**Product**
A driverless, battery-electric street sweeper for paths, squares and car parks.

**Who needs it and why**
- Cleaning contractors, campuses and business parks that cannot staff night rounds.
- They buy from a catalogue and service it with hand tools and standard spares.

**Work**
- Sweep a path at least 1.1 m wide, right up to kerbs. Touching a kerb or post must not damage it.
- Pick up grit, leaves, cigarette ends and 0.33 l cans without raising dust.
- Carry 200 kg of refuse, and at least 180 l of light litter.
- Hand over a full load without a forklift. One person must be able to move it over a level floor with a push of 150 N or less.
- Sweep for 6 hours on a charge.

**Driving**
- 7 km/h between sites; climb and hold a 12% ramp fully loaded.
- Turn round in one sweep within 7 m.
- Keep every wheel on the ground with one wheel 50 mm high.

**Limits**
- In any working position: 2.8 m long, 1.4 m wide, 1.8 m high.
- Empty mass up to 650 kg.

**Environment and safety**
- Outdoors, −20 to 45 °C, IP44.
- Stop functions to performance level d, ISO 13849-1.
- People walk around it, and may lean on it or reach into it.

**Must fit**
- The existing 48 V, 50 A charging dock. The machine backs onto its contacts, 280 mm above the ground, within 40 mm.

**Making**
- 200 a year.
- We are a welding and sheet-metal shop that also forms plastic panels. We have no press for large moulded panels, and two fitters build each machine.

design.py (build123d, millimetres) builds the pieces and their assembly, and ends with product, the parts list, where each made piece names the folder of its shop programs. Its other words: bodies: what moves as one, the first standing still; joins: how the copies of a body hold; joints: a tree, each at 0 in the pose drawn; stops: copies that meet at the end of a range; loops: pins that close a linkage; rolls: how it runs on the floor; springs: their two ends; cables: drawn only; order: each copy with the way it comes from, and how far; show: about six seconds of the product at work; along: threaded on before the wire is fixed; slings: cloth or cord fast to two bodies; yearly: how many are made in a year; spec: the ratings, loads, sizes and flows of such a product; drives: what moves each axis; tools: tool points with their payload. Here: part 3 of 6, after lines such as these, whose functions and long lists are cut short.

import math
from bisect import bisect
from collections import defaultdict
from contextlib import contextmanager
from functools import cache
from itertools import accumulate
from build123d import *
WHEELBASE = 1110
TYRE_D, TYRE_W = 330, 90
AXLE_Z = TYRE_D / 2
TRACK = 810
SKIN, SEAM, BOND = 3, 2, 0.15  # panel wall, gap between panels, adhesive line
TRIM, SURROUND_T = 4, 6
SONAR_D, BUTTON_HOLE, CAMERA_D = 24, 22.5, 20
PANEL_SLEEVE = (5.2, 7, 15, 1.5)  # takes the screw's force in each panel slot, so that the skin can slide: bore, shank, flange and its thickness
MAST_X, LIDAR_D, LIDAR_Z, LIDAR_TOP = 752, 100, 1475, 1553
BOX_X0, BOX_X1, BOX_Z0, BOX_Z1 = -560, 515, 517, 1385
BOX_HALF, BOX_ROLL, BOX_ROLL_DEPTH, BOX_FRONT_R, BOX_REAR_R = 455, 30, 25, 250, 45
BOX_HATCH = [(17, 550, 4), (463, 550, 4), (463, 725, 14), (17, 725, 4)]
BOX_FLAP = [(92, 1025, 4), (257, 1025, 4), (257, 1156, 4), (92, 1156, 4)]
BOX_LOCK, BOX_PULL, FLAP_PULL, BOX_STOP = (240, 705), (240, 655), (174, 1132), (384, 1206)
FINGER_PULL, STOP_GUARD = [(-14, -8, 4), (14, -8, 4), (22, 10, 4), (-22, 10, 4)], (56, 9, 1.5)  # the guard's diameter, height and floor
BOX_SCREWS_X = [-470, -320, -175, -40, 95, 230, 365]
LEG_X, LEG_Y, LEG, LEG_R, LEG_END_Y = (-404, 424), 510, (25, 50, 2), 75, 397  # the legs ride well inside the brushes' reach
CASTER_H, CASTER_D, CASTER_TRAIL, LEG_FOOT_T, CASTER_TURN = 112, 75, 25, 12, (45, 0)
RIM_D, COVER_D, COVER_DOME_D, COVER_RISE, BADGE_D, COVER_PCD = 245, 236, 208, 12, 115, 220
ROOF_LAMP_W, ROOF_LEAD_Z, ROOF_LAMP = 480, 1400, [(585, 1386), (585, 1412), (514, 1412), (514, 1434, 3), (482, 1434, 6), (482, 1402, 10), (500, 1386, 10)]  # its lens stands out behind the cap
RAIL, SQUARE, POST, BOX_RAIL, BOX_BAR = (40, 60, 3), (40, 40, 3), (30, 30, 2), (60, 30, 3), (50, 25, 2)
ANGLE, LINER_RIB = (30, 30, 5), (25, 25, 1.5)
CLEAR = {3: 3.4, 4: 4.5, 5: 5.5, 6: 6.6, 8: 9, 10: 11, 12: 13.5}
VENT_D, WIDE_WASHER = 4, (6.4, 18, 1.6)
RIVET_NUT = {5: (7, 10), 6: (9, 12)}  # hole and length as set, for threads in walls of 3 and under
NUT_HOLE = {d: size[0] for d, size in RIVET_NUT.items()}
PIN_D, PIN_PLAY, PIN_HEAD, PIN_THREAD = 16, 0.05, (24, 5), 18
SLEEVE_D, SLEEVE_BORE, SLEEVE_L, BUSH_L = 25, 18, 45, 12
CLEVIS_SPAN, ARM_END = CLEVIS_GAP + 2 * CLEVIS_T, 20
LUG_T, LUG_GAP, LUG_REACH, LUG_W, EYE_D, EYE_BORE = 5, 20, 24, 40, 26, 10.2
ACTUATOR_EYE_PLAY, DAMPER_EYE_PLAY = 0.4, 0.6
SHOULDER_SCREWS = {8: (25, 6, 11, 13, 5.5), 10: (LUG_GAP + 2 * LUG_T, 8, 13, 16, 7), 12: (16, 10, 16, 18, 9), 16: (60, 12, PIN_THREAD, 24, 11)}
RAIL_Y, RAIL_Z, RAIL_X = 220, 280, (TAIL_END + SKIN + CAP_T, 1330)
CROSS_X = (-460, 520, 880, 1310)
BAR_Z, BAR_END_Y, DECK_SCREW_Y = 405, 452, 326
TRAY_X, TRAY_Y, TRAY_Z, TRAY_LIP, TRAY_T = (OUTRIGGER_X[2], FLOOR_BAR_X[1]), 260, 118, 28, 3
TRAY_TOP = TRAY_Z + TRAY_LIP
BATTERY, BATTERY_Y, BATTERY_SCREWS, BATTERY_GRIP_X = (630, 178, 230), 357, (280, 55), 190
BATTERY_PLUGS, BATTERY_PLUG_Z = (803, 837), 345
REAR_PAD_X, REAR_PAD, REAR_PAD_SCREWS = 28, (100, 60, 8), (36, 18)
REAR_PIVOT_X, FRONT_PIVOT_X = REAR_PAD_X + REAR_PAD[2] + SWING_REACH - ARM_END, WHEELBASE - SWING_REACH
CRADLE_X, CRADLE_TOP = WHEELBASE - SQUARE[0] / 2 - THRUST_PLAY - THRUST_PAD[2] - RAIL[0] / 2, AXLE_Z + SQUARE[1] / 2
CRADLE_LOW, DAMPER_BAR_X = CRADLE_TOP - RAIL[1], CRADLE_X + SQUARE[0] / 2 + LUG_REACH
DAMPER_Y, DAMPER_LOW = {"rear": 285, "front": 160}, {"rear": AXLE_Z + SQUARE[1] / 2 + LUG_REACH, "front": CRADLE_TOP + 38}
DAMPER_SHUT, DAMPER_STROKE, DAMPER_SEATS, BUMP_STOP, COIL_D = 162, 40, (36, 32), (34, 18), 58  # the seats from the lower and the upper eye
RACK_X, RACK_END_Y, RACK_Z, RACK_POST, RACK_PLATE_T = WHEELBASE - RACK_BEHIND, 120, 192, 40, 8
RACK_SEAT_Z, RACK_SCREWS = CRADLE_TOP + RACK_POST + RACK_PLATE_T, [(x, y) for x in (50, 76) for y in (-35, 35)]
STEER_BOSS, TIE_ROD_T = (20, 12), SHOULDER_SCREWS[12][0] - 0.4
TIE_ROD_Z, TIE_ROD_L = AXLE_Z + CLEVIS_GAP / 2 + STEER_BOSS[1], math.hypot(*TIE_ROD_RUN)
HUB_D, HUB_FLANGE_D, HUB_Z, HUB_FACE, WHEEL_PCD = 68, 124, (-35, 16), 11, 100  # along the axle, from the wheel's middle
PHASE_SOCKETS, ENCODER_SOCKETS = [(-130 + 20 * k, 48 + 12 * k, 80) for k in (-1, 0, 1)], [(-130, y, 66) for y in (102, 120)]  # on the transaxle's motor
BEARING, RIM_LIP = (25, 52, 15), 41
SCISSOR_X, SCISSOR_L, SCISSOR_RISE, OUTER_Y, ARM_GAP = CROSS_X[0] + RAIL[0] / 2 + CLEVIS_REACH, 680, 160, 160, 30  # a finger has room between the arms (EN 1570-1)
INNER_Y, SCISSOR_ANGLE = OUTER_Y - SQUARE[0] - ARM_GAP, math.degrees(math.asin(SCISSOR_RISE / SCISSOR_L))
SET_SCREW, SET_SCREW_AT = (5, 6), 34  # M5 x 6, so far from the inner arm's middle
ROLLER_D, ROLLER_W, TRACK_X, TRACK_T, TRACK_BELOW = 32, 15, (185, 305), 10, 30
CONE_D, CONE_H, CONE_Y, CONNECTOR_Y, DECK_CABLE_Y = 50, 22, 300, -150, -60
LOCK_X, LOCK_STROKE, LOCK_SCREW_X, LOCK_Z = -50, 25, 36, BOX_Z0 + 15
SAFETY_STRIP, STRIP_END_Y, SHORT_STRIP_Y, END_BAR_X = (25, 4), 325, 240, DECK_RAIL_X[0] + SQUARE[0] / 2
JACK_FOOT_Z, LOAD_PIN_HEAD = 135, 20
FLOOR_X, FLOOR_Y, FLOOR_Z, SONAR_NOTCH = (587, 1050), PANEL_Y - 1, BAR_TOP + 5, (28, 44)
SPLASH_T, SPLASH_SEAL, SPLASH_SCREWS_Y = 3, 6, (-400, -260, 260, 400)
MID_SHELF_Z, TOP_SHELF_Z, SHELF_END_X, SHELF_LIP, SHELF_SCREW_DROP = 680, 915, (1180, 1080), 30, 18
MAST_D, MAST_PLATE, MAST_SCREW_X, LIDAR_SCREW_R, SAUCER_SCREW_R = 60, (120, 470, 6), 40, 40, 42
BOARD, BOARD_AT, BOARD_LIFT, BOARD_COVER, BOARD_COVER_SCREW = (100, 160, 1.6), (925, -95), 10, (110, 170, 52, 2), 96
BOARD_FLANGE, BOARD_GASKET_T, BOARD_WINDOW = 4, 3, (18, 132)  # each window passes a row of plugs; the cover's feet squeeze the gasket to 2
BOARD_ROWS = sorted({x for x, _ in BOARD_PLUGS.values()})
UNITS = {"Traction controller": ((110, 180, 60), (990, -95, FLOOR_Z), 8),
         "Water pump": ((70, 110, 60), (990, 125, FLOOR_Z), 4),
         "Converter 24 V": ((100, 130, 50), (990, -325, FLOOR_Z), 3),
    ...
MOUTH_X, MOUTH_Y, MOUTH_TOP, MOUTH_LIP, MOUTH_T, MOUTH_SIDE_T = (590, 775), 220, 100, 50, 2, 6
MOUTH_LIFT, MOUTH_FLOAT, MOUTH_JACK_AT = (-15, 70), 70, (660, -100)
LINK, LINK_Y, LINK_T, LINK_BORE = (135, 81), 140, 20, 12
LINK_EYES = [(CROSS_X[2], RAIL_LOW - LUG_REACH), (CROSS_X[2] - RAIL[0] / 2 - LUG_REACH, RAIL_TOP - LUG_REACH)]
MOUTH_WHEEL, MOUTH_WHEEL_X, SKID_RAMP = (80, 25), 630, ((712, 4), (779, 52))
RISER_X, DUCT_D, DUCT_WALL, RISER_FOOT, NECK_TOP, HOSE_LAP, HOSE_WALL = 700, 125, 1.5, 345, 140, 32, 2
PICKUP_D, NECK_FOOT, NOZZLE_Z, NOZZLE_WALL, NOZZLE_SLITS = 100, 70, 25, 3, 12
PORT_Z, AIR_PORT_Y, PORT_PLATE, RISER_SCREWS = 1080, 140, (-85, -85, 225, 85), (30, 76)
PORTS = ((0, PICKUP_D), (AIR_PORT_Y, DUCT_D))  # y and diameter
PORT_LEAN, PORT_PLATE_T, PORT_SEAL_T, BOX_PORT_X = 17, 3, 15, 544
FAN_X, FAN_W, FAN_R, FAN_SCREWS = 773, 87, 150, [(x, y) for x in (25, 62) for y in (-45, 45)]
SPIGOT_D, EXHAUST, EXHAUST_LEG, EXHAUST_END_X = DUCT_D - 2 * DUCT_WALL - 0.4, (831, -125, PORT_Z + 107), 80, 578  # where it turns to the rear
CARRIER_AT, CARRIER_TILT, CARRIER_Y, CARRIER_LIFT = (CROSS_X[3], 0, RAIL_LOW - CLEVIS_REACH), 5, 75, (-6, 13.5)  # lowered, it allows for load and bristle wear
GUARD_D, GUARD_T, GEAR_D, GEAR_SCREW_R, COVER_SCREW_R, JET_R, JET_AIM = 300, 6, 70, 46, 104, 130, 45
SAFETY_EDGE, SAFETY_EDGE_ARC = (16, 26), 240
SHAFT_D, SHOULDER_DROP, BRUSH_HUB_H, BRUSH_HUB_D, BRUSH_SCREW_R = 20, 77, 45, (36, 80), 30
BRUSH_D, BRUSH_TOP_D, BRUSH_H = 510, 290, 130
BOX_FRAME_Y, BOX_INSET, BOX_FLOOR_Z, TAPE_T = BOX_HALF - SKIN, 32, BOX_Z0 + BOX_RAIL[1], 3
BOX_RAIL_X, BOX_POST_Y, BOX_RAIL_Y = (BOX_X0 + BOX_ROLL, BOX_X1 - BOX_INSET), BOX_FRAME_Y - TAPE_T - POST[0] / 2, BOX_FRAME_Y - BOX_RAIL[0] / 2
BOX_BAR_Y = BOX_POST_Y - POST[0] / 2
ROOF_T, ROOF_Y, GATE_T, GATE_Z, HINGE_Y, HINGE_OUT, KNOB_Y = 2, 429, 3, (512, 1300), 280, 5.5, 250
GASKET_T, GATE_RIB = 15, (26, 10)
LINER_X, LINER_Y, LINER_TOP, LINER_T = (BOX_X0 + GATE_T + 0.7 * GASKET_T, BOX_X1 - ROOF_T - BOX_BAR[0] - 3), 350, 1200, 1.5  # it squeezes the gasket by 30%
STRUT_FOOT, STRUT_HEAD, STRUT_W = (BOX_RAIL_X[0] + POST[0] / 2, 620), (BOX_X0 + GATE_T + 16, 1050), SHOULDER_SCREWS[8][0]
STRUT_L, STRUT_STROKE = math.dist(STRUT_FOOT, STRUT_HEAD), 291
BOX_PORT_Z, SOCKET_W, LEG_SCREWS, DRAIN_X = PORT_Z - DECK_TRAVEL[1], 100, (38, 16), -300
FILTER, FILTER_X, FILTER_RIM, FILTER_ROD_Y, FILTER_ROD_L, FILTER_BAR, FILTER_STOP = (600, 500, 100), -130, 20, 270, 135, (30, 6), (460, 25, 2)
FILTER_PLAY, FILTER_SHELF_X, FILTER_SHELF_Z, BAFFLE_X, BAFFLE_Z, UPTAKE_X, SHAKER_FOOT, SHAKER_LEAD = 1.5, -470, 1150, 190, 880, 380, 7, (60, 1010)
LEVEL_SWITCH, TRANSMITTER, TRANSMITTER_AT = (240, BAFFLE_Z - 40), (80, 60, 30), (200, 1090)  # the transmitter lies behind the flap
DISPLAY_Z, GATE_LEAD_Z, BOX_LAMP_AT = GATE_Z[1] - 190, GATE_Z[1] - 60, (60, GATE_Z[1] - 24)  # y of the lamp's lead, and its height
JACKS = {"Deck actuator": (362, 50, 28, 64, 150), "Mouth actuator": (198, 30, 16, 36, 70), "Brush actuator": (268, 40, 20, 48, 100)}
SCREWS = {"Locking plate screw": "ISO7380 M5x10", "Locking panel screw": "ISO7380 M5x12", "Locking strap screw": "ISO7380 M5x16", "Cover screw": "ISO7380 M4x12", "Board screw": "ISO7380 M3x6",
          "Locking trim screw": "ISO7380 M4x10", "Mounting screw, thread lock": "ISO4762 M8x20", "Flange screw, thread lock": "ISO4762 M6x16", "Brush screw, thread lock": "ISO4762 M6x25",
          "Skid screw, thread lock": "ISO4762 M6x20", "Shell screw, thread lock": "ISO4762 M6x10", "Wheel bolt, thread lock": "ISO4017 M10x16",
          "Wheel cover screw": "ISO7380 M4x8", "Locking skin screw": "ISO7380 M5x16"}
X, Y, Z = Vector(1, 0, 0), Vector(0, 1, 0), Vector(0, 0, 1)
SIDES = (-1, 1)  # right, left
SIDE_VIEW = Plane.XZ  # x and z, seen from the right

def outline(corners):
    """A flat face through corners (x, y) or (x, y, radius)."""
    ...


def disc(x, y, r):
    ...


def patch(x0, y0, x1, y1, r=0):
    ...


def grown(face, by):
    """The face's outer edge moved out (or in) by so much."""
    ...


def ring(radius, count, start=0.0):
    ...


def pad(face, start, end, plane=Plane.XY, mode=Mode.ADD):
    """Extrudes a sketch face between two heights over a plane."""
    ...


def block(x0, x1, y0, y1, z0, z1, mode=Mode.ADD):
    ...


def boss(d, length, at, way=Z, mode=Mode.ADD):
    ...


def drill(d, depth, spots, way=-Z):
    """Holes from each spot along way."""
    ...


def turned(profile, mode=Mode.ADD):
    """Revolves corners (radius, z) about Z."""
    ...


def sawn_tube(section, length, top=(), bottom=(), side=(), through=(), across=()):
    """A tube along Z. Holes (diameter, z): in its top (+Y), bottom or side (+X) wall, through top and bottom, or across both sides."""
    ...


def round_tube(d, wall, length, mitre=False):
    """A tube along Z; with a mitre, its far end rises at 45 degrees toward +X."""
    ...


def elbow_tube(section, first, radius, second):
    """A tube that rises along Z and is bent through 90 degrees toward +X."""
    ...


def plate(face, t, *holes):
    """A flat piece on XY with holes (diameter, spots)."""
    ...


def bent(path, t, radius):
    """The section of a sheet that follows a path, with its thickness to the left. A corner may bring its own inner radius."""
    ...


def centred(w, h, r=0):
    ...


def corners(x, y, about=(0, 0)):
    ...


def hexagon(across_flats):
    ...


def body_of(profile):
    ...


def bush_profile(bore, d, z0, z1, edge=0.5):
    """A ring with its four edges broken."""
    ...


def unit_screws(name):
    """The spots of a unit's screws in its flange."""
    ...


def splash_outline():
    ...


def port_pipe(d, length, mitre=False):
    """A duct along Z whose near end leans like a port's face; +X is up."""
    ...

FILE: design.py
# ---------------------------------------------------------------- Box
def make_box_rail():
    """The outer wall is +X; it is turned over for the other side."""
    x0, x1 = BOX_RAIL_X
    w, h, wall = BOX_RAIL
    with BuildPart() as rail:
        add(sawn_tube(BOX_RAIL, x1 - x0, side=[(NUT_HOLE[5], x - x0) for x in BOX_SCREWS_X]))
        drill(15, wall + 0.5, [(-w / 2, 0, LOCK_X - x0)], X)
        drill(NUT_HOLE[6], h, [(y, h / 2, z - x0) for x in LEG_X for z, y in corners(*LEG_SCREWS, (x, 0))], -Y)
    return rail.part


def make_socket_channel():
    half, w = BOX_FRAME_Y - BOX_RAIL[0], SOCKET_W / 2
    with BuildPart() as channel:
        pad(bent([(-w, BOX_RAIL[1]), (-w, 0), (w, 0), (w, BOX_RAIL[1])], 3, 3), -half, half, SIDE_VIEW)
        drill(CONE_D + 2, 3, [(0, side * CONE_Y, 3) for side in SIDES])
    return channel.part


def make_box_sill():
    return sawn_tube(POST, 2 * (BOX_FRAME_Y - BOX_RAIL[0]), top=[(VENT_D, 30)])


def hoop_runs():
    radius = BOX_FRONT_R - BOX_INSET - POST[0] / 2
    return BOX_Z1 - BOX_FRONT_R - BOX_FLOOR_Z, radius, BOX_X1 - BOX_FRONT_R - BOX_RAIL_X[0]


def make_box_hoop():
    return elbow_tube(POST, *hoop_runs())


def make_bonding_tape():
    """Acrylic foam between hoop and box side, which grow differently in the sun."""
    x, z = BOX_X1 - BOX_INSET - 3, BOX_Z1 - BOX_INSET - 3
    return plate(bent([(x, BOX_HATCH[2][1] + 25), (x, z), (-100, z)], 20, BOX_FRONT_R - BOX_INSET - 23), TAPE_T)


def make_box_post():
    return sawn_tube(POST, BOX_Z1 - BOX_INSET - POST[1] - BOX_FLOOR_Z, top=[(VENT_D, 30), (NUT_HOLE[6], STRUT_FOOT[1] - BOX_FLOOR_Z)])


def make_box_bar():
    return sawn_tube(BOX_BAR, 2 * BOX_BAR_Y, top=[(VENT_D, 30)])


def hinge_screws():
    return [side * HINGE_Y + k * 20 for side in SIDES for k in SIDES]


def make_hinge_bar():
    return sawn_tube(BOX_BAR, 2 * BOX_BAR_Y, side=[(NUT_HOLE[5], BOX_BAR_Y + y) for y in hinge_screws()])


def make_box_roof():
    path = [(BOX_X1, BOX_Z0 + 45), (BOX_X1, BOX_Z1, BOX_FRONT_R - ROOF_T), (BOX_X0, BOX_Z1, BOX_REAR_R - ROOF_T), (BOX_X0, GATE_Z[1] + 3)]
    with BuildPart() as roof:
        pad(bent(path, ROOF_T, 0), -ROOF_Y, ROOF_Y, SIDE_VIEW)
        for y, d in PORTS:
            drill(d + 1, ROOF_T, [(BOX_X1, y, BOX_PORT_Z)], -X)
        drill(CLEAR[6], ROOF_T, [(BOX_X0, y, GATE_Z[1] + 20) for y in hinge_screws()], X)
    return roof.part


def make_liner_tub():
    (x0, x1), top = LINER_X, LINER_TOP - LINER_T
    with BuildPart() as tub:
        pad(bent([(-LINER_Y, top), (-LINER_Y, BOX_FLOOR_Z), (LINER_Y, BOX_FLOOR_Z), (LINER_Y, top)], LINER_T, 2), x0, x1 - LINER_T, Plane.YZ)
        fillet(tub.edges().filter_by(Axis.Y).group_by(Axis.Z)[-1].group_by(Axis.X)[-1], 2)
        drill(BUTTON_HOLE, LINER_T, [(DRAIN_X, 0, BOX_FLOOR_Z)], Z)
        drill(10, LINER_T, [(SHAKER_LEAD[0], LINER_Y, SHAKER_LEAD[1])], -Y)
        drill(BUTTON_HOLE, LINER_T, [(LEVEL_SWITCH[0], LINER_Y, LEVEL_SWITCH[1])], -Y)
    return tub.part


def make_liner_lid():
    x0, x1 = LINER_X
    with BuildPart() as lid:
        pad(bent([(x1, BOX_FLOOR_Z), (x1, LINER_TOP), (x0, LINER_TOP)], LINER_T, 2), -LINER_Y, LINER_Y, SIDE_VIEW)
        for y, d in PORTS:
            drill(d - 2 * DUCT_WALL, LINER_T, [(x1, y, BOX_PORT_Z)], -X)
    return lid.part


def make_liner_post():
    return sawn_tube(LINER_RIB, LINER_TOP - BOX_FLOOR_Z, top=[(VENT_D, 30)])


def make_liner_beam():
    return sawn_tube(LINER_RIB, 2 * (LINER_Y + LINER_RIB[0]))


def filter_rods():
    return [(0, side * FILTER_ROD_Y) for side in SIDES]


def make_filter_shelf():
    """Its rear edge is folded up against the lid."""
    half, (length, width, _) = LINER_Y - LINER_T, FILTER
    with BuildPart() as shelf:
        pad(bent([(FILTER_SHELF_X, LINER_TOP - LINER_T), (FILTER_SHELF_X, FILTER_SHELF_Z), (LINER_X[1] - LINER_T, FILTER_SHELF_Z)], LINER_T, 2), -half, half, SIDE_VIEW)
        pad(Pos(FILTER_X, 0) * centred(length - 2 * FILTER_RIM, width - 2 * FILTER_RIM, 10), FILTER_SHELF_Z, FILTER_SHELF_Z + LINER_T, mode=Mode.SUBTRACT)
        drill(DUCT_D - 2 * DUCT_WALL, LINER_T, [(UPTAKE_X, AIR_PORT_Y, FILTER_SHELF_Z)], Z)
        drill(CLEAR[8], LINER_T, [(FILTER_X, y, FILTER_SHELF_Z) for _, y in filter_rods()], Z)
    return shelf.part


def make_baffle():
    return plate(patch(LINER_T - LINER_Y, BAFFLE_Z, LINER_Y - LINER_T, FILTER_SHELF_Z), LINER_T)


def make_uptake():
    return round_tube(DUCT_D, DUCT_WALL, FILTER_SHELF_Z - BOX_PORT_Z, mitre=True)


def make_uptake_bend():
    return round_tube(DUCT_D, DUCT_WALL, LINER_X[1] - LINER_T - UPTAKE_X, mitre=True)


def make_filter_spider():
    """Spans the shelf's window and takes the filter's tie rods."""
    return plate(centred(FILTER_BAR[0], 2 * FILTER_ROD_Y + 30, 5), 4, (8, filter_rods()))


def make_filter_stop():
    """Four of them frame the filter under the shelf."""
    return plate(centred(*FILTER_STOP[:2]), FILTER_STOP[2])


def make_filter_bar():
    """Presses the filter against the shelf and carries its shaker."""
    return plate(centred(FILTER_BAR[0], 2 * FILTER_ROD_Y + 30, 5), FILTER_BAR[1], (CLEAR[8], filter_rods()), (5, [(0, side * LOCK_SCREW_X) for side in SIDES]))


def make_inlet_collar():
    return port_pipe(PICKUP_D, BOX_PORT_X - LINER_X[1])


def make_port_collar():
    return port_pipe(DUCT_D, BOX_PORT_X - LINER_X[1])


def make_tailgate():
    z0, z1 = GATE_Z
    return plate(patch(1 - ROOF_Y, z0, ROOF_Y - 1, z1 - 3, 8), GATE_T, (NUT_HOLE[5], [(y, z1 - 20) for y in hinge_screws()]), (CLEAR[12], [(side * KNOB_Y, LOCK_Z - 1) for side in SIDES]),
                 (10, [(0, GATE_LEAD_Z), BOX_LAMP_AT]))


def make_gate_rib():
    """Keeps the gate flat on its gasket, and takes a gas spring."""
    x, (z0, z1) = BOX_X0 + GATE_T, GATE_Z
    return plate(outline([(x, z0 + 10), (x + GATE_RIB[0], z0 + 10, 16), (x + GATE_RIB[0], z1 - 15, 16), (x, z1 - 15)]), GATE_RIB[1], (6, [STRUT_HEAD]))


def make_gate_gasket():
    return plate(patch(-LINER_Y - 10, BOX_FLOOR_Z - 3, LINER_Y + 10, LINER_TOP + 10, 4) - patch(10 - LINER_Y, BOX_FLOOR_Z + 15, LINER_Y - 10, LINER_TOP - 10, 4), GASKET_T)


def leg_runs():
    return BOX_Z0 - 5 - LEG[0] / 2 - LEG_R - CASTER_H - LEG_FOOT_T, LEG_R, LEG_Y - LEG_R - LEG_END_Y


def make_leg():
    return elbow_tube(LEG, *leg_runs())


def make_leg_plate():
    return plate(centred(2 * LEG_SCREWS[0] + 26, BOX_RAIL[0], 5), 5, (CLEAR[6], corners(*LEG_SCREWS)))


def make_leg_foot():
    """Takes a caster's M12 stem."""
    return plate(centred(*LEG[:2], 3), LEG_FOOT_T, (12, [(0, 0)]))


def make_box_hatch():
    return plate(outline(BOX_HATCH) - Pos(*BOX_PULL) * outline(FINGER_PULL), SKIN, (CLEAR[6], [BOX_LOCK]))


def make_hatch_ledge():
    """Bonded behind the box side."""
    (x0, z0, _), _, (x1, z1, _), _ = BOX_HATCH
    return plate(outline([(x0 - 18, z0), (x0 + 14, z0), (x0 + 14, z1 - 36, 8), (x1 - 12, z1 - 36), (x1 - 12, z1 + 18), (x0 - 18, z1 + 18)]), SURROUND_T, (7, [BOX_LOCK]))


def flap_magnets():
    (x0, z0, _), _, (x1, z1, _), _ = BOX_FLAP
    return [(x, (z0 + z1) / 2) for x in (x0 + 8, x1 - 8)]


def make_box_flap():
    return plate(outline(BOX_FLAP) - Pos(*FLAP_PULL) * outline(FINGER_PULL), SKIN)


def make_flap_ledge():
    return plate(grown(outline(BOX_FLAP), 16) - grown(outline([c[:2] for c in BOX_FLAP]), -16), SKIN, (10.1, flap_magnets()))


# ---------------------------------------------------------------- Bought: fasteners and bearings
def make_screw(use):
    standard, size = SCREWS[use].split()
    d, length = map(float, size.lstrip("M").split("x"))
    head, height = {"ISO7380": (1.9 * d, 0.55 * d), "ISO4762": (1.5 * d + 1, d), "ISO4017": (1.6 * d, 0.64 * d)}[standard]
    crown = (0.2 if standard == "ISO7380" else 0.45) * head
    with BuildPart() as screw:
        turned([(0, -length), (d / 2 - 0.4, -length), (d / 2, 0.4 - length), (d / 2, 0), (head / 2, 0), (head / 2, height * (0.9 if crown > 0.4 * head else 0.35)), (crown, height), (0, height)])
        if standard == "ISO4017":
            pad(hexagon(head), 0, height)
        else:
            pad(hexagon(0.55 * d), height / 2, height, mode=Mode.SUBTRACT)
    return screw.part


def make_set_screw():
    d, length = SET_SCREW
    with BuildPart() as screw:
        turned([(0, -length), (d / 2 - 0.6, -length), (d / 2, 0.6 - length), (d / 2, 0), (0, 0)])
        pad(hexagon(d / 2), -2, 0, mode=Mode.SUBTRACT)
    return screw.part


def make_lock_nut(d, flange=0):
    across, body, height = {5: (8, 4.7, 6.2), 6: (10, 5.2, 7), 8: (13, 6.8, 9.2), 12: (18, 10.8, 14.4), 16: (24, 14.8, 19.6)}[d]
    with BuildPart() as nut:
        pad(hexagon(across), 0, body)
        boss(across - 1, height, (0, 0, 0))
        if flange:
            boss(flange, 2.5, (0, 0, 0))
        drill(d, height, [(0, 0, height)])
    return nut.part


def make_ring(bore, d, length):
    return plate(disc(0, 0, d / 2), length, (bore, [(0, 0)]))


def make_peg(d, length):
    return plate(disc(0, 0, d / 2), length)


def make_headed(shank, length, head, height, neck=None):
    """A round fitting: its head stands on z = 0 and its shank points down; neck is a thicker first part (diameter, length)."""
    upper = [(shank / 2, -neck[1]), (neck[0] / 2, -neck[1]), (neck[0] / 2, 0)] if neck else [(shank / 2, 0)]
    return body_of([(0, -length), (shank / 2, -length), *upper, (head / 2, 0), (head / 2, height, 0.45 * min(height, head / 2)), (0, height)])

def make_stop_guard():
    d, height, floor = STOP_GUARD
    return body_of([(BUTTON_HOLE / 2, 0), (d / 2, 0), (d / 2 - 1, height, 1), (d / 2 - 4, height, 1), (d / 2 - 7, floor), (BUTTON_HOLE / 2, floor)])


def make_shoulder_screw(d):
    shoulder, thread, length, head, height = SHOULDER_SCREWS[d]
    with BuildPart() as screw:
        turned([(0, -shoulder - length), (thread / 2, -shoulder - length), (thread / 2, -shoulder), (d / 2 - 0.015, -shoulder), (d / 2 - 0.015, 0), (head / 2, 0), (head / 2, height - 0.5),
                (head / 2 - 0.5, height), (0, height)])
        pad(hexagon(d / 2), height / 2, height, mode=Mode.SUBTRACT)
    return screw.part


def make_load_pin():
    """Has the sizes of an eye's shoulder screw; its head holds the amplifier."""
    shoulder, thread, length, head, _ = SHOULDER_SCREWS[10]
    return make_headed(thread, shoulder + length, head, LOAD_PIN_HEAD, (9.97, shoulder))


def make_panel_sleeve():
    bore, shank, flange, t = PANEL_SLEEVE
    return body_of([(bore / 2, -SKIN), (shank / 2, -SKIN), (shank / 2, 0), (flange / 2, 0), (flange / 2, t, 1), (bore / 2, t)])


def make_rivet_nut(d):
    # Its flush head and the fold that setting raises behind the wall are left off
    hole, length = RIVET_NUT[d]
    return body_of([(d / 2 + 0.2, 0), (hole / 2, 0), (hole / 2, -length), (d / 2, -length), (d / 2, -3), (d / 2 + 0.2, -3)])


def make_wing_nut():
    with BuildPart() as nut:
        turned([(0, 0), (8, 0), (6.4, 10.4), (0, 10.4)])
        pad(outline([(-7, 3.7), (7, 3.7), (20, 13, 3), (19, 20.8, 3), (12, 20.8, 3), (5, 10.4), (-5, 10.4), (-12, 20.8, 3), (-19, 20.8, 3), (-20, 13, 3)]), -1.6, 1.6, SIDE_VIEW)
        drill(8, 10.4, [(0, 0, 10.4)])
    return nut.part


def make_edge_guard(window, t):
    # A U-section round a cable window whose top lies at z = 0; its lower lip is left off
    opening = patch(*window, 12)
    with BuildPart() as guard:
        pad(grown(opening, 6), 0, 1.5)
        pad(grown(opening, 0.1), -t, 0)
        pad(grown(opening, -1.5), -t, 1.5, mode=Mode.SUBTRACT)
    return guard.part


def make_lead_entry(window, radius, level, t, squeeze):
    """A rubber plate in a window whose top lies at that level. It grips each lead in a hole of the lead's own size."""
    # Its slits and its lower lip are left off
    opening, (x0, y0, x1, y1) = patch(*window, radius), window
    with BuildPart() as entry:
        pad(grown(opening, 4), level, level + 2)
        pad(grown(opening, squeeze), level - t, level)
        for lead in CABLES:
            for (_, (x, y, z), _), (_, (_, _, next_z), _) in zip(lead["through"], lead["through"][1:]):
                if min(z, next_z) < level < max(z, next_z) and x0 < x < x1 and y0 < y < y1:
                    drill(lead["d"], t + 2, [(x, y, level + 2)])
    return entry.part


def make_entry_strip(row):
    (w, h), x, y = BOARD_WINDOW, BOARD_AT[0] + BOARD_ROWS[row], BOARD_AT[1]
    return make_lead_entry((x - w / 2, y - h / 2, x + w / 2, y + h / 2), 4, MID_SHELF_Z + BOARD_COVER[2], BOARD_COVER[3], 0.3)


def make_splash_seal():
    # A bulb on a U-section, drawn solid and without its lower lip
    edge = splash_outline()
    with BuildPart() as seal:
        pad(grown(edge, SPLASH_SEAL) - edge, 0, SPLASH_T)
        pad(grown(edge, SPLASH_SEAL - 1) - grown(edge, -4), SPLASH_T, SPLASH_T + SPLASH_SEAL)
    return seal.part


def make_grommet():
    return body_of([(3.5, 1.5), (7, 1.5), (7, 0), (5.1, 0), (5.1, -2), (3.5, -2)])


def make_tube_plug():
    w, _, wall = SQUARE
    with BuildPart() as plug:
        pad(centred(w, w, 1.5 * wall), 0, 3)
        pad(centred(w - 2 * wall + 0.2, w - 2 * wall + 0.2, 0.5 * wall), -10, 0)
    return plug.part


def raceway(play):
    r, low, high = 16.8 + play, 5 + play, BEARING[2] - 5 - play
    return [(r, 0), (r, low), (r - 1.5, low), (r - 1.5, high), (r, high), (r, BEARING[2])]


def make_inner_ring():
    return body_of([(BEARING[0] / 2, 0), *raceway(0), (BEARING[0] / 2, BEARING[2])])


def make_outer_ring():
    return body_of([(BEARING[1] / 2, 0), *raceway(0.05), (BEARING[1] / 2, BEARING[2])])


def make_flanged_bush(bore, d, flange_d, length, flange):
    return body_of([(bore / 2 + 0.01, flange), (flange_d / 2, flange), (flange_d / 2, 0), (d / 2, 0), (d / 2, flange - length), (bore / 2 + 0.01, flange - length)])


def make_insert(d):
    return body_of([(d / 2, 0), (d / 2 + 0.5, 0), (d / 2 + 0.5, -6), (d / 2, -6)])


def make_cable_bush():
    return body_of([(6, 2), (10, 2), (10, 0), (8.05, 0), (8.05, -42), (6, -42)])


def make_rod(d, length):
    return body_of([(0, 0), (d / 2, 0), (d / 2, -length), (0, -length)])


def make_key():
    return plate(centred(6, 6), 32)


def make_roller_stud():
    return body_of([(0, -25), (6, -25), (6, 0), (11, 0), (11, 0.6), (9, 0.6), (9, ROLLER_W - 1), (11, ROLLER_W - 1), (11, ROLLER_W), (0, ROLLER_W)])


def make_roller():
    return body_of(bush_profile(18.1, ROLLER_D, 0.7, ROLLER_W - 1.1))


def make_star_knob():
    with BuildPart() as knob:
        turned([(0, -22), (6, -22), (6, 0), (11, 0), (11, 8), (19, 10), (19, 20, 3), (0, 20)])
        drill(10, 20, [(x, y, 21) for x, y in ring(20, 6)])
    return knob.part


# ---------------------------------------------------------------- Bought: running gear
def socket(at, way=Z, d=14):
    """A keyed socket for a plug."""
    boss(d, 8, at, way)
    boss(d - 4, 4, Vector(at) + way * 4, way, Mode.SUBTRACT)


def eye_end(reach, play=ACTUATOR_EYE_PLAY):
    """An eye about Z at the origin, on a neck along X."""
    half = (LUG_GAP - play) / 2
    pad(disc(0, 0, EYE_D / 2) + patch(min(reach, 0), -8, max(reach, 0), 8) - disc(0, 0, EYE_BORE / 2), -half, half)


def make_transaxle_case():
    """About the middle of the axle; the motor lies behind it."""
    end, (w, h, _) = TRACK / 2 - 20, REAR_PAD
    with BuildPart() as case:
        boss(56, 2 * end, (0, -end, 0), Y)
        pad(outline([(82, -84, 76), (82, 84, 76), (-205, 74, 68), (-205, -74, 68)]), -48, 48, SIDE_VIEW)
        boss(136, 122, (-130, 48, 0), Y)
        boss(110, 70, (-130, -48, 0), -Y)
        block(-165, -95, 24, 72, 60, PHASE_SOCKETS[0][2])
        for spot in PHASE_SOCKETS:
            socket(spot, d=18)
        for spot in ENCODER_SOCKETS:
            socket(spot)
        for side in SIDES:
            block(0, REAR_PAD_X, side * RAIL_Y - w / 2, side * RAIL_Y + w / 2, -h / 2, h / 2)
            drill(8, 16, [(REAR_PAD_X, y, z) for y, z in corners(*REAR_PAD_SCREWS, (side * RAIL_Y, 0))], -X)
            for start in (LUG_GAP / 2, -LUG_GAP / 2 - LUG_T):
                pad(outline([(-20, 0), (20, 0), (20, 60, 16), (-20, 60, 16)]) - disc(0, DAMPER_LOW["rear"] - AXLE_Z, EYE_BORE / 2), start, start + LUG_T, SIDE_VIEW.offset(side * DAMPER_Y["rear"]))
            drill(30.1, 85, [(0, side * end, 0)], -side * Y)
    return case.part


def make_half_shaft():
    with BuildPart() as shaft:
        turned([(0, -104), (15, -104), (15, -19.5), (24, -19.5), (24, 1), (HUB_FLANGE_D / 2, 1), (HUB_FLANGE_D / 2, HUB_FACE), (HUB_D / 2, HUB_FACE), (HUB_D / 2, HUB_Z[1]), (0, HUB_Z[1])])
        drill(10, 10, [(x, y, HUB_FACE) for x, y in ring(WHEEL_PCD / 2, 4)])
    return shaft.part


def make_rim():
    face, lip = HUB_FACE, RIM_LIP
    with BuildPart() as rim:
        turned([(HUB_D / 2 + 0.15, face), (99, face), (99, -lip), (121, -lip), (121, 6 - lip), (102, 6 - lip), (102, lip - 6), (RIM_D / 2, lip - 6), (RIM_D / 2, lip + 5, 1.5),
                (COVER_D / 2 + 0.5, lip + 5, 1.5), (COVER_D / 2 + 0.5, lip), (99, lip), (99, face + 4), (HUB_D / 2 + 0.15, face + 4)])
        drill(CLEAR[10], 4, [(x, y, face + 4) for x, y in ring(WHEEL_PCD / 2, 4)])
        drill(4, 6, [(x, y, lip) for x, y in ring(COVER_PCD / 2, 4, 45)])
    return rim.part


def make_tyre():
    r, w = TYRE_D / 2, TYRE_W / 2
    half = [(102, RIM_LIP - 6), (123, RIM_LIP - 6), (123, RIM_LIP - 2), (136, w, 12), (r, w, 16), (r, 17), (r - 5, 16), (r - 5, 12), (r, 11)]
    return body_of(half + [(c[0], -c[1], *c[2:]) for c in half[::-1]])


def make_damper_body():
    """Along X from the lower eye; the piston ends the travel inside it."""
    with BuildPart() as body:
        eye_end(24, DAMPER_EYE_PLAY)
        boss(36, 98, (22, 0, 0), X)
        boss(28.2, DAMPER_STROKE + 10, (45, 0, 0), X, Mode.SUBTRACT)
        boss(12.1, 40, (90, 0, 0), X, Mode.SUBTRACT)
    return body.part


def make_damper_rod():
    seat, piston = -DAMPER_SEATS[1], 45 - DAMPER_SHUT
    with BuildPart() as rod:
        eye_end(seat + 4, DAMPER_EYE_PLAY)
        boss(COIL_D + 4, 5, (seat, 0, 0), X)
        boss(12, seat - piston, (piston, 0, 0), X)
        boss(28, 10, (piston, 0, 0), X)
    return rod.part


def strut_eye(reach):
    """A gas spring's end fitting about Z, on a neck along X."""
    pad(disc(0, 0, 8) - disc(0, 0, 4.05), 0.2 - STRUT_W / 2, STRUT_W / 2 - 0.2)
    pad(patch(min(reach, 0), -4, max(reach, 0), 4) - disc(0, 0, 4.05), -4, 4)


def make_gas_spring_rod():
    """Along X from its eye; it points down, so that the oil keeps its seal wet."""
    with BuildPart() as rod:
        strut_eye(20)
        boss(8, STRUT_L - 70, (20, 0, 0), X)
        boss(15, 10, (STRUT_L - 50, 0, 0), X)
    return rod.part


def make_gas_spring_tube():
    with BuildPart() as tube:
        strut_eye(-22)
        boss(18, 340, (-20, 0, 0), -X)
        boss(15.1, STRUT_STROKE + 15, (-35, 0, 0), -X, Mode.SUBTRACT)
        boss(8.1, 30, (-335, 0, 0), -X, Mode.SUBTRACT)
    return tube.part


def make_rack_case():
    """About the rack, which runs along Y; its flange reaches forward."""
    seat = RACK_SEAT_Z - RACK_Z
    with BuildPart() as case:
        pad(centred(48, 96, 6), -20, 24)
        boss(66, 34, (0, 0, 24))
        pad(patch(0, -48, 88, 48, 8), seat, seat + 8)
        boss(76, 90, (0, 0, 58))
        socket((0, 0, 148), d=18)
        drill(22.1, 96, [(0, 48, 0)], -Y)
        drill(CLEAR[8], 8, [(x, y, seat + 8) for x, y in RACK_SCREWS])
    return case.part


def make_rack_bar():
    with BuildPart() as bar:
        boss(22, 2 * RACK_END_Y + 24, (0, -RACK_END_Y - 12, 0), Y)
        for side in SIDES:
            block(-12, 12, side * (RACK_END_Y - 15), side * (RACK_END_Y + 13), TIE_ROD_Z - RACK_Z, 12, Mode.SUBTRACT)
            drill(10, 24, [(0, side * RACK_END_Y, 12)])
    return bar.part


def make_tie_rod():
    with BuildPart() as rod:
        boss(11, TIE_ROD_L, (0, 0, TIE_ROD_T / 2), X)
        for x in (0, TIE_ROD_L):
            boss(EYE_D, TIE_ROD_T, (x, 0, 0))
            drill(12.1, TIE_ROD_T, [(x, 0, TIE_ROD_T)])
    return rod.part


def make_caster_stem():
    return body_of([(0, 16), (6, 16), (6, 0), (27, 0), (29, -4), (29, -13), (8, -13), (8, -22.1), (12, -22.1), (12, -25), (0, -25)])


def make_caster_fork():
    """Swivels about Z under the stem; the wheel trails toward +X, under the pedal of its brake. Off the ground, a spring turns it into line."""
    axle = CASTER_D / 2 - CASTER_H
    cheek = outline([(-26, -20), (26, -20), (CASTER_TRAIL + 13, axle - 10, 10), (CASTER_TRAIL - 8, axle - 10, 8), (-26, -40, 8)])
    with BuildPart() as fork:
        pad(disc(0, 0, 29) - disc(0, 0, 8.1), -22, -13.1)
        for start in (15.2, -18.2):
            pad(cheek, start, start + 3, SIDE_VIEW)
        boss(10, 42, (CASTER_TRAIL, -21, axle), Y)
        pad(bent([(20, -21), (38, -30), (50, -42), (60, -42)], 3, 3), -15, 15, SIDE_VIEW)
    return fork.part


def make_caster_wheel():
    return body_of([(5.05, -15), (12, -15), (12, -10), (26, -10), (26, -13), (CASTER_D / 2, -13, 5), (CASTER_D / 2, 13, 5), (26, 13), (26, 10), (12, 10), (12, 15), (5.05, 15)])


def make_mouth_wheel():
    (d, w), hub = MOUTH_WHEEL, SHOULDER_SCREWS[10][0] - 0.2
    low, high = (hub - w) / 2, (hub + w) / 2
    return body_of([(5.05, 0.2), (11, 0.2), (11, low + 4), (28, low + 4), (28, low), (d / 2, low, 5), (d / 2, high, 5), (28, high), (28, high - 4), (11, high - 4), (11, hub), (5.05, hub)])


def make_suction_hose():
    """Sold cut to length, with a worm-drive clip on each cuff. Its wire helix and folds are left off."""
    r, length = PICKUP_D / 2 + HOSE_WALL, RISER_FOOT - NECK_TOP + 2 * HOSE_LAP
    with BuildPart() as hose:
        add(round_tube(2 * r, HOSE_WALL, length))
        for z in (10, length - 22):
            pad(disc(0, 0, r + 0.8) - disc(0, 0, r - 1), z, z + 12)
            boss(11, 26, (-13, r + 5.8, z + 6), X)
    return hose.part


def make_nozzle():
    """A rubber sleeve with a worm-drive clip. Under the neck it is slit into fingers, which fold aside for a can or a stone."""
    r, top = PICKUP_D / 2 + NOZZLE_WALL, MOUTH_TOP - MOUTH_T - 3
    with BuildPart() as nozzle:
        pad(disc(0, 0, r) - disc(0, 0, PICKUP_D / 2), NOZZLE_Z, top)
        pad(disc(0, 0, r + 0.8) - disc(0, 0, r - 1), top - 18, top - 6)
        boss(11, 26, (r + 5.8, -13, top - 12), Y)
        for k in range(NOZZLE_SLITS // 2):
            pad(Rot(0, 0, 360 * k / NOZZLE_SLITS) * centred(2 * r + 2, 0.8), NOZZLE_Z, NECK_FOOT - 2, mode=Mode.SUBTRACT)
    return nozzle.part


# ---------------------------------------------------------------- Bought: drives
def jack_socket(name):
    _, tube, _, motor, length = JACKS[name]
    return Vector(60 + length, 0, (tube + motor) / 2 + 3)


def make_actuator_case(name):
    """Along X from its eye; the motor lies beside the tube."""
    shortest, tube, rod, motor, length = JACKS[name]
    beside = jack_socket(name).Z
    with BuildPart() as case:
        eye_end(34)
        pad(patch(-motor / 2, -tube / 2, motor / 2, beside + motor / 2, tube / 3), 33, 60, Plane.YZ)
        boss(tube, shortest - 92, (60, 0, 0), X)
        boss(motor, length, (60, 0, beside), X)
        socket(jack_socket(name), X)
        if name == "Deck actuator":
            boss(20, 10, (33, 0, beside), -X)
            pad(Pos(0, beside) * hexagon(6), 23, 31, Plane.YZ, Mode.SUBTRACT)  # takes the hand crank
        drill(rod + 0.1, shortest - 72, [(shortest - 32, 0, 0)], -X)
    return case.part


def make_actuator_rod(name):
    shortest, _, rod, _, _ = JACKS[name]
    with BuildPart() as ram:
        eye_end(-28)
        boss(rod, shortest - 70, (-26, 0, 0), -X)
    return ram.part


def make_lock_case():
    """Stands on the deck's rail; its bolt points along +Y."""
    height = LOCK_Z - BOX_Z0
    with BuildPart() as case:
        pad(patch(-24, -66, 24, 28, 4), 0, height + 8)
        pad(centred(2 * LOCK_SCREW_X + 18, 24, 6), 0, 8)
        socket((0, -66, height), -Y)
        drill(12.1, 70, [(0, 28, height)], -Y)
        drill(CLEAR[5], 8, [(side * LOCK_SCREW_X, 0, 8) for side in SIDES])
    return case.part


def make_lock_bolt():
    return body_of([(0, -66), (6, -66), (6, -2), (4, 0), (0, 0)])


def make_gearmotor_case():
    """The flange lies on z = 0, the gearbox below it."""
    with BuildPart() as case:
        turned([(12.55, 4 - SHOULDER_DROP), (22, 4 - SHOULDER_DROP), (22, 12 - SHOULDER_DROP), (GEAR_D / 2, 12 - SHOULDER_DROP), (GEAR_D / 2, 0), (GEAR_SCREW_R + 9, 0), (GEAR_SCREW_R + 9, 8),
                (39, 8), (39, 68, 4), (0, 68), (0, -20), (12.55, -20)])
        socket((-38, 0, 36), -X)
        drill(CLEAR[6], 8, [(x, y, 8) for x, y in ring(GEAR_SCREW_R, 4, 45)])
    return case.part


def make_gearmotor_shaft():
    end, r = 1 - SHOULDER_DROP - BRUSH_HUB_H, SHAFT_D / 2 - 0.01
    with BuildPart() as shaft:
        turned([(0, -20.1), (12.5, -20.1), (12.5, -SHOULDER_DROP), (r, -SHOULDER_DROP), (r, end), (4, end), (4, end + 20), (0, end + 20)])
        block(6.5, 11, -3, 3, end + 6, end + 38, Mode.SUBTRACT)
    return shaft.part


def make_brush():
    """A moulded disc under z = 0 with a cone of bristles."""
    top, r = BRUSH_TOP_D / 2, BRUSH_D / 2
    with BuildPart() as brush:
        turned([(20, 0), (top - 25, 0), (top, -15), (r, -BRUSH_H), (r - 36, -BRUSH_H), (top - 34, -15), (20, -15)])
        drill(CLEAR[6], 15, [(x, y, 0) for x, y in ring(BRUSH_SCREW_R, 3, 60)])
    return brush.part


def make_water_jet():
    """Screwed in from below; its spout aims down and toward +X, past the bristles."""
    with BuildPart() as jet:
        turned([(0, -14), (8, -14), (8, 0), (5, 0), (5, 10), (3.5, 10), (3.5, 22), (0, 22)])
        boss(9, 20, (0, 0, -7), (-Z).rotate(Axis.Y, -JET_AIM))
    return jet.part


def make_safety_edge():
    """A rubber contact edge round the guard, open toward the arm."""
    r, (w, h) = GUARD_D / 2, SAFETY_EDGE
    with BuildPart() as edge:
        section = outline([(r - 8, 0), (r + 0.1, 0), (r + 0.1, 5 - h), (r + w, 5 - h, 10), (r + w, 5, 10), (r - 8, 5)])
        revolve(Rot(0, 0, -SAFETY_EDGE_ARC / 2) * (Plane.XZ * section), Axis.Z, SAFETY_EDGE_ARC)
    return edge.part


def make_fan_case():
    """Its inlet faces -X at the origin; it blows toward -Y. Both have a spigot and a finger guard."""
    foot, bore, (x, y, z) = TOP_SHELF_Z - PORT_Z, SPIGOT_D - 5, EXHAUST
    outlet = Vector(x - FAN_X, y + EXHAUST_LEG - 15 - AIR_PORT_Y, z - PORT_Z)
    with BuildPart() as case:
        pad(disc(0, 0, FAN_R) + patch(outlet.Y + 36, FAN_R - 85, 0, FAN_R), 0, FAN_W, Plane.YZ)
        boss(SPIGOT_D, 40, outlet, Y)
        block(40, 47, -40, 40, foot, 10 - FAN_R)
        block(14, FAN_W - 14, -60, 60, foot, foot + 8)
        boss(SPIGOT_D, 20, (0, 0, 0), -X)
        boss(110, 125, (FAN_W, 0, 0), X)
        socket((FAN_W + 125, 0, 0), X, 22)
        pad(disc(0, 0, FAN_R - 3) + patch(outlet.Y + 40, FAN_R - 82, 0, FAN_R - 3), 3, FAN_W - 3, Plane.YZ, Mode.SUBTRACT)
        block(16, FAN_W - 3, outlet.Y + 30, outlet.Y + 41, FAN_R - 82, FAN_R - 3, Mode.SUBTRACT)
        drill(bore, 24, [(-20, 0, 0)], X)
        drill(bore, 36, [outlet], Y)
        for across in range(-55, 56, 11):
            half = math.sqrt((bore / 2 + 1) ** 2 - across ** 2)
            block(-20, -12, across - 1, across + 1, -half, half)
            block(outlet.X + across - 1, outlet.X + across + 1, outlet.Y, outlet.Y + 8, outlet.Z - half, outlet.Z + half)
        drill(20.1, 64, [(FAN_W - 3, 0, 0)], X)
        drill(5, 8, [(x, y, foot + 8) for x, y in FAN_SCREWS])
    return case.part


def make_impeller():
    """About Z, from the back plate at z = 0 toward the inlet."""
    with BuildPart() as wheel:
        turned([(0, -66.9), (10, -66.9), (10, 0), (120, 0), (120, 3), (20, 3), (12, 20), (0, 20)])
        for k in range(9):
            pad(Rot(0, 0, 40 * k) * outline([(56, 0), (112, 40), (110.5, 42), (54.5, 2)]), 3, 70)
        pad(disc(0, 0, 120) - disc(0, 0, 58), 70, 73)
    return wheel.part


# ---------------------------------------------------------------- Bought: electrics and fittings
def unit_sockets(name):
    """The sockets on a unit's top, in rows across the vehicle."""
    (length, width, height), (x, y, z), count = UNITS[name]
    rows = math.ceil(count * 22 / width)
    across = math.ceil(count / rows)
    return [Vector(x + 30 * (k // across - (rows - 1) / 2), y + (width / across) * (k % across - (across - 1) / 2), z + height) for k in range(count)]


def make_unit(name):
    (length, width, height), place, _ = UNITS[name]
    with BuildPart() as unit:
        pad(centred(length, width + 32, 4), 0, 3)
        pad(centred(length, width, 4), 3, height)
        for spot in unit_sockets(name):
            socket(spot - Vector(place), d=18)
        drill(CLEAR[5], 3, [(x - place[0], y - place[1], 3) for x, y in unit_screws(name)])
        if name == "Service switch":
            boss(24, 46, (0, -width / 2, height - 15), -Y)  # its knob lies just behind the tower's hatch
            boss(40, 14, (0, -width / 2 - 46, height - 15), -Y)
        if name in ("Traction controller", "Autonomy computer"):
            for x in (32, 40, 48):
                for side in SIDES:
                    block(side * x, side * (x + 2), 5 - width / 2, width / 2 - 5, height, height + 8)
    return unit.part


def make_battery():
    """A plus and a minus socket at each end face -Y, toward the middle of the vehicle; two sunk handles face outward."""
    length, width, height = BATTERY
    with BuildPart() as pack:
        pad(centred(length, width, 8), 0, height)
        for side in SIDES:
            for x in BATTERY_PLUGS:
                socket((side * (x - sum(TRAY_X) / 2), -width / 2, BATTERY_PLUG_Z - TRAY_TOP), -Y, 24)
            pad(Pos(side * BATTERY_GRIP_X, height / 2) * centred(120, 80, 12), -width / 2, 45 - width / 2, SIDE_VIEW, Mode.SUBTRACT)
            boss(16, 124, (side * BATTERY_GRIP_X - 62, width / 2 - 9, height / 2), X)
        drill(8, 21, [(x, y, 0) for x, y in corners(*BATTERY_SCREWS)], Z)
    return pack.part


def make_lidar():
    r, height = LIDAR_D / 2, LIDAR_TOP - LIDAR_Z
    with BuildPart() as lidar:
        turned([(0, 0), (r, 0), (r, 34), (r - 2, 35), (r - 2, height - 9), (r, height - 8), (r, height), (0, height)])
        drill(5, 14, [(x, y, 0) for x, y in ring(LIDAR_SCREW_R, 3)], Z)
        drill(4, 7, [(x, y, height) for x, y in ring(SAUCER_SCREW_R, 3)])
        drill(10, 5, [(-r, 0, 14)], X)
    return lidar.part


def make_antenna():
    with BuildPart() as antenna:
        turned([(0, 0), (48, 0), (48, 3), (35, 3), (35, 24, 6), (0, 24)])
        drill(CLEAR[4], 3, [(x, y, 3) for x, y in ring(SAUCER_SCREW_R, 3)])
    return antenna.part


def make_stereo_camera():
    with BuildPart() as camera:
        pad(centred(100.3, 26.3), -24, 0)
        for side in SIDES:
            boss(18, 2, (side * 34, 0, 0))
    return camera.part


def make_lamp(w, h, depth):
    return plate(centred(w, h, 6), depth)


def make_roof_lamp():
    with BuildPart() as lamp:
        pad(outline(ROOF_LAMP), -ROOF_LAMP_W / 2, ROOF_LAMP_W / 2, SIDE_VIEW)
    return lamp.part


def make_contact_block(span, height):
    with BuildPart() as contacts:
        pad(centred(2 * span + 18, 30, 5), 0, 6)
        pad(centred(2 * span - 18, 30, 3), 0, height)
        drill(CLEAR[5], 6, [(side * span, 0, 6) for side in SIDES])
    return contacts.part


def make_safety_strip(length):
    """Lies under a tube of the deck; a hand under it stops the lift and sends it up."""
    return plate(centred(length, SAFETY_STRIP[0], 2), SAFETY_STRIP[1])


def make_filter():
    """A pleated panel in a frame; its gasket's face lies at z = 0."""
    # The pleats, 7 apart behind a guard mesh, are drawn as open slots
    length, width, depth = FILTER
    with BuildPart() as panel_filter:
        pad(centred(length, width, 4), -depth, 0)
        for k in range(-7, 7):
            block(40 * k + 4, 40 * k + 36, FILTER_RIM - width / 2, width / 2 - FILTER_RIM, -depth, 0, Mode.SUBTRACT)
    return panel_filter.part


def make_shaker():
    with BuildPart() as shaker:
        pad(centred(30, 2 * LOCK_SCREW_X + 18, 5), 0, SHAKER_FOOT)
        block(-15, 15, -20, 20, 0, 20)
        boss(50, 96, (-48, 0, 32), X)
        socket((48, 0, 32), X)
        drill(CLEAR[5], SHAKER_FOOT, [(0, side * LOCK_SCREW_X, SHAKER_FOOT) for side in SIDES])
    return shaker.part


def hinge_leaf(moving):
    """About Z; the leaves lie at x = HINGE_OUT, the fixed one toward +Y. A nib on the moving one ends the swing."""
    way = -1 if moving else 1
    with BuildPart() as leaf:
        block(HINGE_OUT - 3, HINGE_OUT, way * 5.3, way * 30, -30, 30)
        for z0, z1 in [(-10, 10)] if moving else [(-30, -10.1), (10.1, 30)]:
            pad(disc(0, 0, 5) + patch(HINGE_OUT - 3, min(0, way * 6), HINGE_OUT, max(0, way * 6)), z0, z1)
        if moving:
            block(-14, 0, 3 - HINGE_OUT, HINGE_OUT - 3, -8, 8)
            drill(5.1, 20, [(0, 0, 10)])
        else:
            boss(5, 60, (0, 0, -30))
        drill(CLEAR[5], 3, [(HINGE_OUT, way * 20, side * 20) for side in SIDES], -X)
    return leaf.part


def make_fixed_leaf():
    return hinge_leaf(False)


def make_moving_leaf():
    return hinge_leaf(True)


# ---------------------------------------------------------------- The assembly: where each copy sits, what holds it, and how it goes in
PLACES, BODIES = defaultdict(list), defaultdict(list, frame=[])
JOINS, JOINTS, LOOPS, STOPS, SPRINGS, SLINGS, DRIVES, ORDER, CABLES = ([] for _ in range(9))
HERE = Location()
benches, fitting_to, ports = [ORDER], ["frame"], {}


def listed(v):
    return [round(c, 4) + 0.0 for c in Vector(v)]


def at(x, y, z, up=Z, right=None):
    return Location(Plane((x, y, z), x_dir=right, z_dir=up))


def lying(x, y, z, along, top=Z):
    """The place of a tube that starts here."""
    return at(x, y, z, along, top.cross(along))


def axis_of(place, way=Z):
    return (place * Pos(way)).position - place.position


def point_of(place, *point):
    return (place * Pos(*point)).position


TURNED_OVER = Rot(180, 0, 0)


def new_copy(piece, place, body=None):
    PLACES[piece].append(place)
    copy = f"{piece}-{len(PLACES[piece])}"
    BODIES[body or fitting_to[-1]].append(copy)
    return copy


def step(copies, way, travel):
    """way is the side that they come from, or a list of moves from their place outward."""
    how = {} if not benches[-1] else {"path": [listed(move) for move in way]} if isinstance(way, list) else {"from": listed(way), "travel": travel}
    benches[-1].append({"put": copies, **how})


def join(copy, **joins):
    JOINS.extend([copy, other, kind] for kind, others in joins.items() for other in ([others] if isinstance(others, str) else others))


def put(piece, place, way=None, travel=80, body=None, **joins):
    """Adds one copy; it comes down its own Z unless a way is given."""
    copy = new_copy(piece, place, body)
    step([copy], axis_of(place) if way is None else way, travel)
    join(copy, **joins)
    return copy


def put_unit(parts, way, travel=80):
    """Adds the parts (piece, place, body) of one bought unit."""
    copies = [new_copy(*part) for part in parts]
    step(copies, way, travel)
    return copies


def screw(piece, place, spots, height=0, travel=30):
    """Fasteners at spots of a place's XY, all from its +Z."""
    return put_unit([(piece, spot) for spot in spread(place, spots, height)], axis_of(place), travel)


def set_nuts(host, places, d=5):
    """Rivet nuts, set in a coated wall from the +Z of their places."""
    for nut in put_unit([(f"Rivet nut M{d}", place) for place in places], axis_of(places[0]), 15):
        join(nut, crimp=host)


def spread(place, spots, height=0):
    return [place * Pos(x, y, height) for x, y in spots]


@contextmanager
def on_body(body):
    fitting_to.append(body)
    yield
    fitting_to.pop()


@contextmanager
def aside(name, way, travel=0, body=None):
    """What is put within is built on a bench and then brought as one."""
    benches.append([])
    with on_body(body or fitting_to[-1]):
        yield
    group = {"group": name, "steps": benches.pop()}
    step(["@" + name], way, travel)
    benches[-1].insert(-1, group)


def joint(name, kind, on, place, way=None, span=None, **more):
    """A joint that moves the body of its own name, about or along the place's Z unless a way is given."""
    JOINTS.append({"name": name, "type": kind, "on": on, "moves": name, "at": listed(place.position), "axis": listed(way or axis_of(place)), **({"range": list(span)} if span else {}), **more})


def drive(name, by, rated, peak, speed, brake=False):
    DRIVES.append({"joint": name, "by": by, "rated": rated, "peak": peak, "speed": speed, "brake": brake})


def loop(first, second, place, **more):
    LOOPS.append({"between": [first, second], "at": listed(place.position), "axis": listed(axis_of(place)), **more})


def hand(side):
    return "right" if side < 0 else "left"


def weld_clevis(pivot, to):
    return put("Clevis", pivot, axis_of(pivot, X), 60, weld=to)


def weld_lugs(eye, to, piece="Eye lug", gap=LUG_GAP, t=LUG_T):
    return [put(piece, eye * Pos(0, 0, z), axis_of(eye, X), 45, weld=to) for z in (gap / 2, -gap / 2 - t)]


def weld_sleeve(pivot, to):
    return put("Pivot sleeve", pivot, travel=50, weld=to), pivot


def press_bushes(sleeves, piece="Pivot bush"):
    for sleeve, pivot in sleeves:
        for end in (pivot, pivot * TURNED_OVER):
            put(piece, end * Pos(0, 0, SLEEVE_L / 2), travel=18, press=sleeve)


def pin_pivot(pivot, room=2):
    put("Pivot pin", pivot * Pos(0, 0, CLEVIS_SPAN / 2), travel=CLEVIS_SPAN + PIN_THREAD + room)
    put("Pivot nut", pivot * TURNED_OVER * Pos(0, 0, CLEVIS_SPAN / 2), travel=20)


def bolt_eye(eye, nut_way=(), bolt_way=(), span=LUG_GAP + 2 * LUG_T, piece="Eye bolt"):
    """The head lies on one lug of a fork so wide; the nut seats on the screw's shoulder."""
    pin = put(piece, eye * Pos(0, 0, span / 2), [axis_of(eye) * 47, *bolt_way])
    put("Eye nut", eye * TURNED_OVER * Pos(0, 0, SHOULDER_SCREWS[10][0] - span / 2), [axis_of(eye) * -15, *nut_way])
    return pin


def aimed(eye, toward):
    """The eye's place, turned about its bolt until X points along toward."""
    return at(*eye.position, axis_of(eye), toward.normalized())


def fit_actuator(name, foot, head, on, pushes, way, travel, foot_pin="Eye bolt"):
    """A screw actuator between two eyes, as a hinge and a slide that close a loop."""
    case, rod, line = f"{name} case".lower(), name.lower(), head.position - foot.position
    copies = put_unit([(f"{name} case", aimed(foot, line), case), (f"{name} rod", aimed(head, line), rod)], way, travel)
    bolt_eye(foot, piece=foot_pin)
    with on_body(pushes):
        bolt_eye(head)
    joint(case, "hinge", on, foot)
    loop(pushes, rod, head)
    ports[name] = (case, aimed(foot, line) * Location(Plane(jack_socket(name) + X * 8, z_dir=X)))
    return copies, line


def stroke(foot, head, pivot, way, angles):
    """How much longer a strut gets when the link that carries its head turns by these angles."""
    length = lambda angle: (pivot.position + (head.position - pivot.position).rotate(Axis((0, 0, 0), way), angle) - foot.position).length
    return sorted(round(length(angle) - length(0), 1) for angle in angles)


AXLES = {"rear": (0, REAR_PIVOT_X), "front": (WHEELBASE, FRONT_PIVOT_X)}  # axle and its pivot
ARM_PIVOTS = {(end, side): at(x, side * RAIL_Y, AXLE_Z, side * Y, -Z) for end, (_, x) in AXLES.items() for side in SIDES}
DAMPER_EYES = {(end, side): at(x, side * DAMPER_Y[end], BAR_Z, side * Y, -X) for end, x in (("rear", 0), ("front", CRADLE_X)) for side in SIDES}
SCISSOR_ARMS = {"inner arms": (Pos(SCISSOR_X, 0, RAIL_Z) * Rot(0, -SCISSOR_ANGLE, 0), INNER_Y), "outer arms": (Pos(SCISSOR_X, 0, RAIL_Z + SCISSOR_RISE) * Rot(0, SCISSOR_ANGLE, 0), OUTER_Y)}
SCISSOR_FEET = {side: at(SCISSOR_X, side * INNER_Y, RAIL_Z, -side * Y, X) for side in SIDES}
CARRIER = Pos(CARRIER_AT) * Rot(0, CARRIER_TILT, 0)
CARRIER_PIVOTS = {side: at(CARRIER_AT[0], side * CARRIER_Y, CARRIER_AT[2], side * Y, -Z) for side in SIDES}
DECK_JACK_FOOT = at(CROSS_X[1] - SQUARE[0] / 2 - LUG_REACH, 0, JACK_FOOT_Z, -Y, -X)
BRUSH_JACK_FOOT = at(DAMPER_BAR_X + SQUARE[0] / 2 + LUG_REACH, 0, BAR_Z, Y, X)
MOUTH_JACK_FOOT = at(*MOUTH_JACK_AT, FLOOR_Z + LUG_REACH, -Y, Z)
LINK_PIVOTS = {(k, side): at(x, side * LINK_Y, z, -side * Y, way) for k, ((x, z), way) in enumerate(zip(LINK_EYES, (-Z, -X))) for side in SIDES}
